**Background**

Kitchen and pantry cabinets are deep, and things at the back of a shelf are hard to reach. Cabinet widths vary from one kitchen to the next, so a retailer would have to stock many sizes of fixed tray. We want one width-adjustable pull-out tray that a householder fits to an existing cabinet shelf.

**Goals**

- One article, set by hand without tools to any outside width from 340 to 470 mm.
- Opens at least 260 mm, and cannot be pulled off its shelf by accident.
- Carries 6 kg of spread goods, shut or fully open.
- Holds goods in to a height of at least 50 mm.
- Stays shut by itself; opens with a pull of 10 to 25 N.
- Does not come apart when its sides are pulled outwards with 100 N.
- Lasts 40,000 openings.

**Constraints**

- Fits with the door shut on a shelf 470 mm deep.
- At most 80 mm high, fixings included.
- At most 3 kg, with everything in the box.
- May be fixed only to the top of the shelf, because cabinet sides carry hinges and frames. The shelf is faced chipboard, 16 mm or thicker, and nothing may break through its underside.
- The householder has a hand screwdriver at most.
- Indoor use at 5 to 40 °C, with damp air, crumbs and wiping with a wet cloth.
- 100,000 a year.

The maker is a general housewares factory with plastics moulding, woodworking, wire forming, die casting, press and folding shops, welding, plating and painting lines and hand assembly. It has the usual trade suppliers of hardware, fasteners, adhesives and packaging.

The designer's answer:

**What the open tray asks for**

The hard case is the tray fully open and loaded. I design for 75 N of goods, about a quarter over the 6 kg asked. The moving parts should weigh about 2.2 kg, so some 96 N hangs from whatever guides the tray. All of it must go into the top of the shelf, since I can't touch the cabinet sides.

Plain glides would be cheap and low, but they don't hold the rear of an open tray down. I take ball slides, whose raceways carry lift as well as weight. Trade lengths run in 50 mm steps. A 450 mm slide under a tray with a little overhang fills the 470 mm shelf and leaves nothing for the door, so I choose 400 mm under a tray 420 mm deep. The slide opens 294 mm.

Its section is 27 x 9.5 mm. Standing upright under the floor, the slide would take 27 mm of the height. With 50 mm walls, 0.6 mm of floor and 1 mm of mounting tape, that leaves 1.4 mm for two bracket leaves and running clearance. Laid flat, the slide takes 9.5 mm and needs no brackets. The price is capacity. A pair is rated 20 kg upright, and I expect a quarter to a half of that when flat, so three slides carry 7.5 to 15 kg.

**One tray for every width**

A centre panel with an extending piece at each end would cover 340 to 470 mm, but it needs three trays and two sliding joints. Two nested halves need one joint. I make them 280 and 285 mm wide.

Two slides, one near each side, would leave the lap of the halves hanging between them, 426 mm apart at a width of 470 mm. I put a third under the open end of the outer half. The slides then sit 22 and 260 mm from the left side and 22 mm from the right. The outer half stands on two slides, and the inner floor rests on the outer one at the lap. The narrowest setting comes when the middle and right slides touch: 260 + 27 + 22 = 309 mm.

The outer half is a sleeve. Its front and rear walls fold inward into 20 mm rims and then down into lips, so the inner half can't lift out. Bare play is 0.6 mm at walls, rims and lips and 0.5 mm between floors. Two 0.07 mm coats leave 0.46 and 0.36 mm. The front rim is also the grip, so no handle uses up shelf depth.

I considered a clamp for the width and leave it out. Once the slides are fixed down, the shelf holds the setting.

**Stopping the halves from parting**

Two loose rivets, of the kind that holds the slides, join the floors. They sit in the inner floor, 20 mm from its open end, and run in two slots of the outer floor, 200 x 4.5 mm. At a width of 503 mm they meet the slots' ends, with 62 mm of floor still overlapping.

Tongues bent in from the outer lips would save the rivets, but the pull bends them. With 100 N shared evenly, a tongue 4 mm wide takes 50 N at 1.5 mm from the lip's middle, so 50 x 1.5/(4 x 0.6²/6) = 313 MPa, past the steel's yield point. A rivet loads the floors along their own plane. Even if one takes the whole pull, it presses on the sheet's edge with only 100/(4 x 0.6) = 42 MPa. The floors' middles lie 1.1 mm apart, which tips the rivet with 110 N·mm; its two heads hold that over about 3.6 mm, with 31 N.

The rivets can only be set after nesting. A forked shim, 0.25 mm thick, lies under each head meanwhile and is then drawn out, so that the floors still slide. The heads stand 0.5 mm above the inner floor.

**Sheet and process**

Moulded polypropylene halves with 2.5 mm walls would be lighter, but such a floor has about half the bending stiffness of 0.6 mm steel and creeps under standing goods. I choose DC01 steel, 0.6 mm. Going to 0.8 mm would add a third to some 1.75 kg of sheet and bring the tray to about 3.3 kg, over the limit.

Between the slides, the floor is stressed most at the narrowest setting. The pressure is 75/(309 x 420) = 0.00058 N/mm². Over the 238 mm between the left and middle slides, a plain strip sees 0.00058 x 238²/8 = 4.1 N·mm per mm, or 68 MPa. The slots take a twelfth of the section, which makes it about 74 MPa, well under the steel's yield point. The floor touches the slides only at its rivet seats, so the stress is higher beside them and must still be worked out there.

At 100,000 a year, press dies pay. Each half is pierced, embossed and blanked flat, then folded in separate tools, with the side wall's edge rolled last. This asks for one thickness, inside radii no smaller than that thickness (1 mm at the folds) and relieved corners. Flanges lap inside the side wall and a tack weld closes each corner. Powder coat goes on before nesting, so the hidden overlap is covered too. The inner floor has fourteen slots, 70 x 5 mm, and the outer one ten, besides the two that the stop rivets run in.

**Bringing three slides level**

The inner floor stands 1.1 mm above the outer one, yet all slides must lie on one shelf. I emboss the rivet seats 0.7 mm deep in the outer floor and 1.8 mm in the inner. The 0.5 mm rivet flanges then sit 0.2 mm below the outer floor's face, clear of the sliding floor.

Each slide takes three 4 mm tubular rivets. With the slide open, the front two are clear of the fixed channel. The rear one is not, so it is rolled over through a tool hole in that channel.

**Holding on to the shelf**

Screws alone won't do: the slides' holes are covered until the tray opens, and by then the rails must already be held in place. So each fixed channel gets a strip of double-sided acrylic foam, 17 x 390 x 1 mm. The householder sets the width, presses the tray down, opens it and drives two 4 x 14 mm screws into each rail.

Open and loaded, the moment about the tapes' middle is 96 N x 0.29 m = 28 N·m. On three stiff strips the peak tension is 28,000/(3 x 17 x 390²/6) less 96/(3 x 17 x 390), or 17 kPa if they share evenly. The middle one carries the lap and may take 76 N of the load, so it sees up to about 40 kPa. Foam bears that briefly but creeps under it, so the screws are there for the long term. If one rail took everything and tipped about its front end, its rear screw would hold 96 x 90/374 = 23 N. The screws enter the board 14 - 1 - 1.2 = 11.8 mm.

**Order of assembly**

Form, tack and coat the halves. Rivet two slides under the outer half and one under the inner, in a jig that keeps them parallel. Feed the halves together, set the two stop rivets over their shims, and stick on the tapes. Pack at the least width, with the six screws on their card.

**Check against the brief**

- Width 340 to 470 mm by hand: met, 309 to 503 mm.
- Opening 260 mm: 294 mm by the slide's specification. Whether its end stop keeps the tray from being pulled off the shelf is to be tested.
- 6 kg, shut or open: missed until a slide with a sure rating is found and tested. The floor stays well under yield between the slides, but goods and moving parts come to 8.2 kg against a slide capacity that may be as low as 7.5 kg, and the middle slide may take over half. The slide must be bought to a rating of at least 8 kg each, laid flat and fully open: with the load spread evenly and the inner floor bearing only on the outer one's open edge, the middle slide takes 56.5 of the 96 N I design for at 470 mm, and 76 N, or 7.8 kg, at about 423 mm, where the inner half balances on that edge.
- Goods held to 50 mm: met, about 55 mm at the lowest corner notch.
- Staying shut, and an opening pull of 10 to 25 N: to be tested. Three 6 N detents give 18 N, or 12 N if play in the sleeve delays the right one.
- 100 N on the sides: met by the sum, 42 MPa at the sheet's edge if one stop rivet takes the whole pull. A sample is still to be pulled apart.
- 40,000 openings: to be tested on the bought slide.
- 5 to 40 °C, damp, crumbs and wet wiping: to be tested, the tape and the slides' grease at both ends of the range. The sheet is coated and the rivets and screws are plated, but the slides aren't sealed.
- Shelf depth 470 mm: met, 420 mm.
- Height 80 mm: met, about 72 mm.
- Mass 3 kg: to be weighed. As modelled it is about 2.75 kg with coat and screws, and the screw card adds 44 g, which leaves 0.2 kg for heavier slides.
- Fixed to the shelf top only, with a hand screwdriver: met. A 16 mm shelf keeps 4.2 mm under the screw points.

I accept some weak spots. The floor has no ribs; a plain strip would sag about 6 mm at 75 N, with 11 mm of room beneath. Tape without screws will creep if a loaded tray is left open. That one I can't accept, since the tray could fall with its goods: the screws are packed on a card, 295 x 375 mm and 400 g/m², that covers the floor at the packed width, and nearly two thirds of it at 470 mm, and says that no goods go in until all six are driven. The card isn't in the model yet. Only the shelf fixes the right slide's distance from the other two. At 470 mm the sleeve's play lets that slide lie up to 4 mm out of parallel over its length, so the householder must square the tray before pressing it down. That stays open: the tray has nothing to square it by, and the slides' maker must say how far out of parallel they still run. Slots and seams are open, so spills reach the shelf.

The slide in the model that follows doesn't have its rating for lying flat yet. Three things hold up the release:

1. Settle with the slide's maker the load rating and how far out of parallel the slides still run.
2. Try whether householders who get the screw card drive all six screws.
3. Work out the floor's stress beside the rivet seats, pull a sample apart, weigh all that goes in the box and run the other tests named above.

design.py (build123d, millimetres) builds the pieces and their assembly, and ends with product, the parts list, where each made piece names the folder of its shop programs. Its other words: bodies: what moves as one, the first standing still; joins: how the copies of a body hold; joints: a tree, each at 0 in the pose drawn; holds_by: the pair that keeps a setting, or hand, or load; stops: copies that meet at the end of a range; order: each copy with the way it comes from, and how far; show: about six seconds of the product at work; stands: false if it is held, hung or bolted down; mounted: what a wall, door or bench holds; set: formed after fitting; beside: lies by the product; carries: the load of its use; yearly: how many are made in a year; spec: the ratings, loads, sizes and flows of such a product.

FILE: design.py
"""Width-adjustable pull-out cabinet tray: two nested steel halves on three bought ball slides that lie flat."""
from math import atan, cos, degrees, radians, sin, sqrt
from types import SimpleNamespace

from build123d import *


# Tray
WIDTH, DEPTH, HEIGHT = 445, 420, 60  # outside, the width as it is set
T, R = 0.6, 1  # sheet, inside radius
FOLD = R + T  # what a square bend takes of each leg
PLAY, FLOOR_GAP = 0.6, 0.5  # between the uncoated halves: at walls, rims and lips; at the floors. The two coats take 0.14
SIDE_H, HEM_R, HEM_LEG = 60.5, 1.75, 2  # side wall with its rolled edge
RIM, RIM_X = 20, 2 * HEM_R + 3 * T  # the rims start beside the rolled edge
NOTCH = 2.5  # front and rear walls are cut down at the ends of the rolled edge
LAP, LAP_DROP, SEAM = 8, 7, 0.1  # corner flanges, inside the side wall
TACK_H, TACK_DROP = 4, 9.5  # nib that bridges each corner seam and is melted into a tack weld; the bead keeps the nib's shape
CORNER = T + SEAM + FOLD  # relief where floor and walls meet
OUTER_LIP, INNER_LIP, LIP_R = 14, 4, 2  # the front lips are like the rear ones
LEAD, LEAD_H = 5, 12  # the inner rims are set back and the walls slope up to them, so that floor and walls enter first
SLOT_L, SLOT_W, SLOT_X, COLUMN_PITCH, ROW_PITCH = 70, 5, 97, 108, 51
COLUMNS, ROWS = 2, 7
SLOTS = [(SLOT_X + i * COLUMN_PITCH, (j - (ROWS - 1) / 2) * ROW_PITCH, SLOT_L, SLOT_W) for i in range(COLUMNS) for j in range(ROWS)]
STOP_X, STOP_Y = 265, (ROWS - 1) / 2 * ROW_PITCH  # two loose rivets in the inner floor are the width stops
TRACK_X, TRACK_L, TRACK_W = 140, 200, 4.5  # they run in the outer floor's front and rear slots
TRACKS = [(TRACK_X, y, TRACK_L, TRACK_W) for y in (-STOP_Y, STOP_Y)]
SIDE_SLIDE_X, MIDDLE_SLIDE_X = 22, 260
RIVET_Y = (32, 192, 352)  # from the front, on the slide's 32 mm grid
RIVET_D, RIVET_WALL, RIVET_HEAD, RIVET_ROLL = 4, 0.5, 6, 5.6  # DIN 7340 tubular rivet: tube, wall, flange, rolled end
SEAT_D, SEAT_H = 10, RIVET_WALL + 0.2  # embossed seats keep the flanges under the sliding floor and bring the slides level
SEAT_HOLE = 4.5  # coated, it takes up 0.3 of pitch error against the slide's holes

STEP = T + FLOOR_GAP  # the inner floor stands this much higher
OUTER_W, INNER_W = 280, 285
OUTER = SimpleNamespace(width=OUTER_W, depth=DEPTH, height=HEIGHT, side=SIDE_H, rim=RIM, lead=0, seat=SEAT_H,
                        slides=(SIDE_SLIDE_X, MIDDLE_SLIDE_X), slots=[slot for slot in SLOTS if abs(slot[1]) < STOP_Y] + TRACKS,
                        lip=[(RIM_X, OUTER_LIP), (OUTER_W, OUTER_LIP)])  # corners of a lip's edge: x, drop from the rim's top
INNER = SimpleNamespace(width=INNER_W, depth=DEPTH - 2 * (T + PLAY), height=HEIGHT - STEP - T - PLAY, side=SIDE_H - STEP,
                        rim=RIM - 2 * (T + PLAY), lead=LEAD, seat=SEAT_H + STEP, slides=(SIDE_SLIDE_X,), slots=SLOTS,
                        lip=[(RIM_X, INNER_LIP), (INNER_W - LEAD, INNER_LIP)])

# Slide: the trade's two-member 27 mm ball slide, bought greased and closed, with its stops, buffer and hold-in detent inside.
# y runs back from the fixed channel's front end, z up from its underside
SLIDE_W, SLIDE_H, SLIDE_Y = 27, 9.5, 6
SLIDE_X = {1: SIDE_SLIDE_X, 2: MIDDLE_SLIDE_X, 3: WIDTH - SIDE_SLIDE_X}
SLIDE_L, STROKE = 400, 294
RAIL_T, RAIL_R = 1.2, 0.8
RAIL_FOLD = RAIL_R + RAIL_T
FIXED_SLOPE, MOVING_SLOPE, WRAP, RAIL_LIP = 45, 60, 75, 1.8  # flanks of the channels, arc of a raceway, edge beyond it
RACE_R, RACE_Z = 2.4, 5
RACE_X = SLIDE_W / 2 - RAIL_T - RACE_R
ROW_Y, ROW_L, ROW_PLAY = 8, 90, 0.05
TAB_W, TAB_R, TAB_Y, TAB_Z = 10, 1, -1.5, 2  # front tab of the moving channel: its face and lower edge
BUFFER_W, BUFFER_L, BUFFER_H = 16, 8, 6
FIXING_HOLE, ACCESS_D, ACCESS_Y = 4.3, 10, 310  # the slide's holes for 4 mm screws and rivets, and for a tool
HOLE_Y = [SLIDE_L - 26 - step for step in (0, 32, 160, 192)]  # 32 mm cabinet grid; the open tray uncovers all four

# Mounting kit: the tapes hold the rails in place, and two screws a rail take the lift of the open tray
TAPE_W, TAPE_L, TAPE_T, TAPE_R = 17, 390, 1, 2  # double-sided acrylic foam, pierced for the screws
SCREW_D, SCREW_L, SCREW_HEAD, SCREW_HEAD_H = 4, 14, 8, 2  # for a 16 mm shelf; the slide passes over heads to 9.6 x 2.5
SCREW_Y = (HOLE_Y[-1], HOLE_Y[0])
SCREW_COUNT = len(SLIDE_X) * len(SCREW_Y)
KIT_AT, KIT_PITCH = (WIDTH / 4, DEPTH + 10), 10
SCREW_TILT = atan((SCREW_HEAD - SCREW_D) / 2 / (SCREW_L - SCREW_D))
FLOOR_Z = TAPE_T + SLIDE_H + OUTER.seat

# A sheet's section is a run of flats (a length) and bends (angle, inside radius)
FIXED_A, MOVING_A = radians(FIXED_SLOPE), radians(MOVING_SLOPE)
FIXED_FLANK = (RACE_Z - RAIL_FOLD - (RACE_R - RAIL_R) * cos(FIXED_A)) / sin(FIXED_A)
FIXED_RUN = [RACE_X + (RACE_R - RAIL_R) * sin(FIXED_A) - FIXED_FLANK * cos(FIXED_A),
             (FIXED_SLOPE, RAIL_R), FIXED_FLANK, (WRAP, RACE_R), RAIL_LIP]
MOVING_FLANK = (SLIDE_H - RACE_Z - RAIL_FOLD - (RACE_R + RAIL_FOLD) * cos(MOVING_A)) / sin(MOVING_A)
MOVING_RUN = [RACE_X - ROW_PLAY - (RACE_R + RAIL_FOLD) * sin(MOVING_A) + MOVING_FLANK * cos(MOVING_A),
              (MOVING_SLOPE - 180, RAIL_R), MOVING_FLANK, (WRAP, RACE_R)]
TAB_RUN = [(90, RAIL_R), SLIDE_H - RAIL_FOLD - TAB_Z]
LAP_RUN = [(90, R), LAP - FOLD]


def wall_run(half):
    return [half.depth / 2 - FOLD, (90, R), half.height - 2 * FOLD, (90, R), half.rim - 2 * FOLD, (90, R)]


def side_run(half):
    return [CORNER - FOLD, (-90, R), half.side - FOLD - HEM_R - T, (-180, HEM_R), HEM_LEG]


def folded(start, heading, run, t, both_sides=False):
    """A sheet's section, from a point of its middle line; a positive angle turns left."""
    at, way = Vector(start), Vector(1, 0).rotate(Axis.Z, heading)
    with BuildSketch() as section:
        with BuildLine():
            for step in run:
                edge = JernArc(at, way, step[1] + t / 2, step[0]) if isinstance(step, tuple) else Line(at, at + way * step)
                at, way = edge @ 1, edge % 1
        trace(line_width=t)
        if both_sides:
            mirror(about=Plane.YZ)
    return section.sketch


def seat_places(half):
    return [(x, y - DEPTH / 2) for x in half.slides for y in RIVET_Y]


def tray_half(half):
    """Side wall at x = 0, open toward +x, the floor's underside on z = 0."""
    rim_end = half.width - half.lead
    with BuildPart() as tray:
        with BuildSketch(Plane.YZ.offset(CORNER)):  # floor, front and rear walls, rims
            add(folded((0, T / 2), 0, wall_run(half), T, both_sides=True))
        extrude(amount=half.width - CORNER)
        with Locations((0, 0, half.height)):
            Box(2 * RIM_X, half.depth, 2 * NOTCH, mode=Mode.SUBTRACT)
        if half.lead:
            with BuildSketch(Plane.XZ):
                Polygon((half.width, half.height - LEAD_H), (half.width, half.height), (rim_end, half.height), (rim_end, half.height - NOTCH), align=None)
            extrude(amount=half.depth / 2, both=True, mode=Mode.SUBTRACT)
        with BuildSketch(Plane.XZ.offset(half.depth / 2 - half.rim)) as lip:
            Polygon(*[(x, half.height - drop) for x, drop in [(rim_end, FOLD), (RIM_X, FOLD), *half.lip]], align=None)
            fillet(lip.vertices().group_by(Axis.Y)[:-1], LIP_R)
        mirror(extrude(amount=T), about=Plane.XZ)
        with BuildSketch(Plane.XZ):  # side wall with its rolled edge
            add(folded((CORNER, T / 2), 180, side_run(half), T))
        extrude(amount=half.depth / 2 - T - SEAM, both=True)
        with GridLocations(0, half.depth, 1, 2):  # corner reliefs
            Box(2 * CORNER, 2 * CORNER, 2 * CORNER, mode=Mode.SUBTRACT)
        with BuildSketch(Plane.XY.offset(CORNER)):  # corner flanges
            add(folded((CORNER, half.depth / 2 - T / 2), 180, LAP_RUN, T))
            mirror(about=Plane.XZ)
        extrude(amount=half.height - LAP_DROP - CORNER)
        with BuildSketch(Plane.YZ), Locations((0, half.height - TACK_DROP)):  # tack welds
            RectangleRounded(half.depth, TACK_H, T / 2)
        extrude(amount=T)
        with BuildSketch():
            for x, y, length, width in half.slots:
                with Locations((x, y)):
                    SlotOverall(length, width)
        extrude(amount=T, mode=Mode.SUBTRACT)
        for z, mode in ((0, Mode.ADD), (T, Mode.SUBTRACT)):  # rivet seats
            with Locations(*[(x, y, z - half.seat / 2) for x, y in seat_places(half)]):
                Cone(SEAT_D / 2, SEAT_D / 2 + half.seat, half.seat, mode=mode)
        with Locations(*seat_places(half)):
            Hole(SEAT_HOLE / 2)
    return tray.part


def make_outer_half():
    return tray_half(OUTER)


def make_inner_half():
    with BuildPart() as inner:
        add(tray_half(INNER))
        with Locations((STOP_X, -STOP_Y), (STOP_X, STOP_Y)):  # for the stop rivets
            Hole(SEAT_HOLE / 2)
        mirror(about=Plane.YZ, mode=Mode.REPLACE)
    return inner.part


def make_fixed_channel():
    with BuildPart() as channel:
        with BuildSketch(Plane.XZ):
            add(folded((0, RAIL_T / 2), 0, FIXED_RUN, RAIL_T, both_sides=True))
        extrude(amount=-SLIDE_L)
        with BuildSketch(Plane.XZ.offset(-ROW_Y)), Locations((0, RACE_Z)), GridLocations(2 * RACE_X, 0, 2, 1):
            Circle(RACE_R)
        extrude(amount=-ROW_L)
        with Locations((0, SLIDE_L, RAIL_T)):
            Box(BUFFER_W, BUFFER_L, BUFFER_H, align=(Align.CENTER, Align.MAX, Align.MIN))
        with Locations(*[(0, y) for y in HOLE_Y]):
            Hole(FIXING_HOLE / 2)
        with Locations((0, ACCESS_Y)):
            Hole(ACCESS_D / 2)
    return channel.part


def make_moving_channel():
    root, z = TAB_Y + RAIL_FOLD, SLIDE_H - RAIL_T / 2
    with BuildPart() as channel:
        with BuildSketch(Plane.YZ):
            add(folded((root, z), 180, TAB_RUN, RAIL_T))
        extrude(amount=TAB_W / 2, both=True)
        fillet(channel.edges().filter_by(Axis.Y).group_by(Axis.Z)[0], TAB_R)
        with BuildSketch(Plane.XZ.offset(-root)):
            add(folded((0, z), 0, MOVING_RUN, RAIL_T, both_sides=True))
        extrude(amount=root + BUFFER_L - SLIDE_L)
        with Locations(*[(0, y - SLIDE_Y) for y in RIVET_Y]):
            Hole(FIXING_HOLE / 2)
    return channel.part


def make_tape():
    with BuildPart() as tape:
        with BuildSketch():
            RectangleRounded(TAPE_W, TAPE_L, TAPE_R)
            with Locations(*[(0, y - SLIDE_L / 2) for y in SCREW_Y]):
                Circle(FIXING_HOLE / 2, mode=Mode.SUBTRACT)
        extrude(amount=TAPE_T)
    return tape.part


def make_rivet():
    """As set through floor and channel."""
    r, bore, back, curl = RIVET_D / 2, RIVET_D / 2 - RIVET_WALL, -T - RAIL_T, RIVET_ROLL / 2
    with BuildPart() as rivet:
        with BuildSketch(Plane.XZ) as section:
            with BuildLine():
                Polyline((bore, back), (bore, RIVET_WALL), (RIVET_HEAD / 2, RIVET_WALL), (RIVET_HEAD / 2, 0), (r, 0), (r, back), (curl, back))
                TangentArc((curl, back), (bore, back), tangent=(0, -1))
            make_face()
            fillet(section.vertices().group_by(Axis.Y)[-1], 0.8 * RIVET_WALL)
        revolve(axis=Axis.Z)
    return rivet.part


def make_screw():
    r = SCREW_D / 2
    with BuildPart() as screw:
        with BuildSketch(Plane.XZ) as section:
            Polygon((0, -SCREW_L), (r, SCREW_D - SCREW_L), (r, 0), (SCREW_HEAD / 2, 0), (SCREW_HEAD / 2, SCREW_HEAD_H), (0, SCREW_HEAD_H), align=None)
            fillet(section.vertices().group_by(Axis.Y)[-1].sort_by(Axis.X)[-1], 0.75 * SCREW_HEAD_H)
        revolve(axis=Axis.Z)
        with Locations((0, 0, SCREW_HEAD_H)), PolarLocations(0, 2, angular_range=180):  # cross recess
            Box(SCREW_D, SCREW_D / 4, 1.5 * SCREW_HEAD_H, mode=Mode.SUBTRACT)
    return screw.part


if __name__ == "__main__":
    fixed, moving, tape, rivet, screw = make_fixed_channel(), make_moving_channel(), make_tape(), make_rivet(), make_screw()
    slides = [Pos(x, SLIDE_Y, TAPE_T) for x in SLIDE_X.values()]
    rivet_spots = [*[slide * Pos(0, y - SLIDE_Y, SLIDE_H + T) for slide in slides for y in RIVET_Y],
                   *[Pos(WIDTH - STOP_X, DEPTH / 2 + y, FLOOR_Z + STEP + T) for y in (-STOP_Y, STOP_Y)]]  # the width stops
    lying = Pos(*KIT_AT, SCREW_HEAD / 2 * cos(SCREW_TILT)) * Rot(X=90 - degrees(SCREW_TILT))
    assembly = Compound(children=[
        Pos(0, DEPTH / 2, FLOOR_Z) * make_outer_half(),  # Outer half-1
        Pos(WIDTH, DEPTH / 2, FLOOR_Z + STEP) * make_inner_half(),  # Inner half-1
        *[slide * fixed for slide in slides],  # Fixed channel
        *[slide * moving for slide in slides],  # Moving channel
        *[slide * Pos(0, SLIDE_L / 2, -TAPE_T) * tape for slide in slides],  # Tape
        *[spot * rivet for spot in rivet_spots],  # Rivet
        *[Pos(X=n * KIT_PITCH) * lying * screw for n in range(SCREW_COUNT)],  # Shelf screw
    ])


def of(piece, *slides):
    """The copies of a piece in slides 1 (left), 2 (middle) and 3 (right)."""
    count = len(RIVET_Y) if piece == "Rivet" else 1
    return [f"{piece}-{(n - 1) * count + i + 1}" for n in slides for i in range(count)]


def half_steps(half, *slides):
    """The slides lie parallel in a jig, whose pins pilot the half. Two rivets of each are rolled over with the slide open,
    the rear one through the fixed channel's tool hole."""
    return [*[{"put": of("Fixed channel", n) + of("Moving channel", n), "from": UP, "travel": 10} for n in slides],
            {"put": [half], "from": UP, "travel": 10},
            {"put": of("Rivet", *slides), "from": UP, "travel": 10}]


LEAST = MIDDLE_SLIDE_X + SLIDE_W + SIDE_SLIDE_X - WIDTH  # the middle and right slides meet
MOST = TRACK_X + TRACK_L / 2 - RIVET_D / 2 - (WIDTH - STOP_X)  # the stop rivets meet the ends of their slots
OUT, UP = [0, -1, 0], [0, 0, 1]
SCREWS = [f"Shelf screw-{n + 1}" for n in range(SCREW_COUNT)]
STOPS = [f"Rivet-{len(SLIDE_X) * len(RIVET_Y) + n}" for n in (1, 2)]  # set loosely through both floors
SLIDE = {"bought": "partial-extension ball slide 27 x 400, 9.5 thick, opens 294, 20 kg a pair, 6 N hold-in detent, black",
         "material": "steel", "finish": "black paint"}

product = {
    "name": "Width-adjustable pull-out cabinet tray",
    "yearly": 100000,
    "pieces": {  # white paint is powder coat and black paint is electrocoat
        "Outer half": {"folder": "outer_half", "material": "steel DC01", "finish": "white paint"},
        "Inner half": {"folder": "inner_half", "material": "steel DC01", "finish": "white paint"},
        "Tape": {"folder": "tape", "material": "foam", "finish": "black foam"},  # solid acrylic foam, sticky on both faces, its liner peeled
        "Fixed channel": {**SLIDE, "grams": 170},
        "Moving channel": {**SLIDE, "grams": 120},
        "Rivet": {"bought": "tubular rivet 4 x 0.5 x 4.5, DIN 7340, steel, grips 1.8 to 2.1", "material": "zinc steel",
                  "finish": "zinc steel", "grams": 0.25, "set": True},
        "Shelf screw": {"bought": "wafer-head chipboard screw 4 x 14, head 8 x 2, cross recess", "material": "zinc steel",
                        "finish": "zinc steel", "grams": 1.5},
    },
    "bodies": {
        "shelf rails": [*of("Fixed channel", 1, 2), *of("Tape", 1, 2)],
        "outer half": ["Outer half-1", *of("Moving channel", 1, 2), *of("Rivet", 1, 2)],
        "inner half": ["Inner half-1", "Moving channel-3", *of("Rivet", 3), *STOPS],
        "right rail": ["Fixed channel-3", "Tape-3"],
    },
    "joins": [[f"Tape-{n}", f"Fixed channel-{n}", "glue"] for n in SLIDE_X],
    # The width has no lock: the right rail goes along while it is set, and once the rails are down the shelf holds it.
    "joints": [
        {"name": "pull", "type": "slide", "on": "shelf rails", "moves": "outer half", "at": [SLIDE_X[1], SLIDE_Y + ROW_Y, TAPE_T + RACE_Z],
         "axis": OUT, "range": [0, STROKE], "holds_by": ["Fixed channel-1", "Moving channel-1"]},
        {"name": "width", "type": "slide", "on": "outer half", "moves": "inner half", "at": [OUTER.width, DEPTH / 2, FLOOR_Z],
         "axis": [1, 0, 0], "range": [LEAST, MOST]},
        {"name": "right slide", "type": "slide", "on": "inner half", "moves": "right rail", "at": [SLIDE_X[3], SLIDE_Y + ROW_Y, TAPE_T + RACE_Z],
         "axis": [0, 1, 0], "range": [0, STROKE], "holds_by": ["Fixed channel-3", "Moving channel-3"]},
    ],
    "stops": [{"joint": "pull", "at": 0, "between": ["Moving channel-1", "Fixed channel-1"]},
              {"joint": "right slide", "at": 0, "between": ["Moving channel-3", "Fixed channel-3"]},
              {"joint": "width", "at": LEAST, "between": ["Fixed channel-2", "Fixed channel-3"]},
              {"joint": "width", "at": MOST, "between": [STOPS[0], "Outer half-1"]}],
    "order": [*half_steps("Inner half-1", 3),
              {"group": "left half", "steps": half_steps("Outer half-1", 1, 2)},
              {"put": ["@left half"], "from": [-1, 0, 0], "travel": 125},
              {"put": STOPS, "from": UP, "travel": 10},
              {"put": of("Tape", 1, 2, 3), "from": [0, 0, -1], "travel": 5},
              {"put": SCREWS, "from": UP, "travel": 10}],
    "show": [{"move": {"width": LEAST}, "seconds": 1}, {"move": {"width": MOST}, "seconds": 1.2}, {"move": {"width": 0}, "seconds": 0.6},
             {"move": {"pull": STROKE, "right slide": STROKE}, "seconds": 1.6}, {"move": {"pull": 0, "right slide": 0}, "seconds": 1.6}],
    "carries": [{"on": ["Outer half-1", "Inner half-1"], "newtons": 75}],
    "stands": False,
    "mounted": of("Tape", 1, 2, 3),  # stuck down only after the width is set
    "beside": SCREWS,
    "spec": {"size": [WIDTH, DEPTH, FLOOR_Z + SIDE_H], "grams": 2700, "loads": [{"joint": "pull", "newtons": 200}, {"joint": "width", "newtons": 100}]},
}
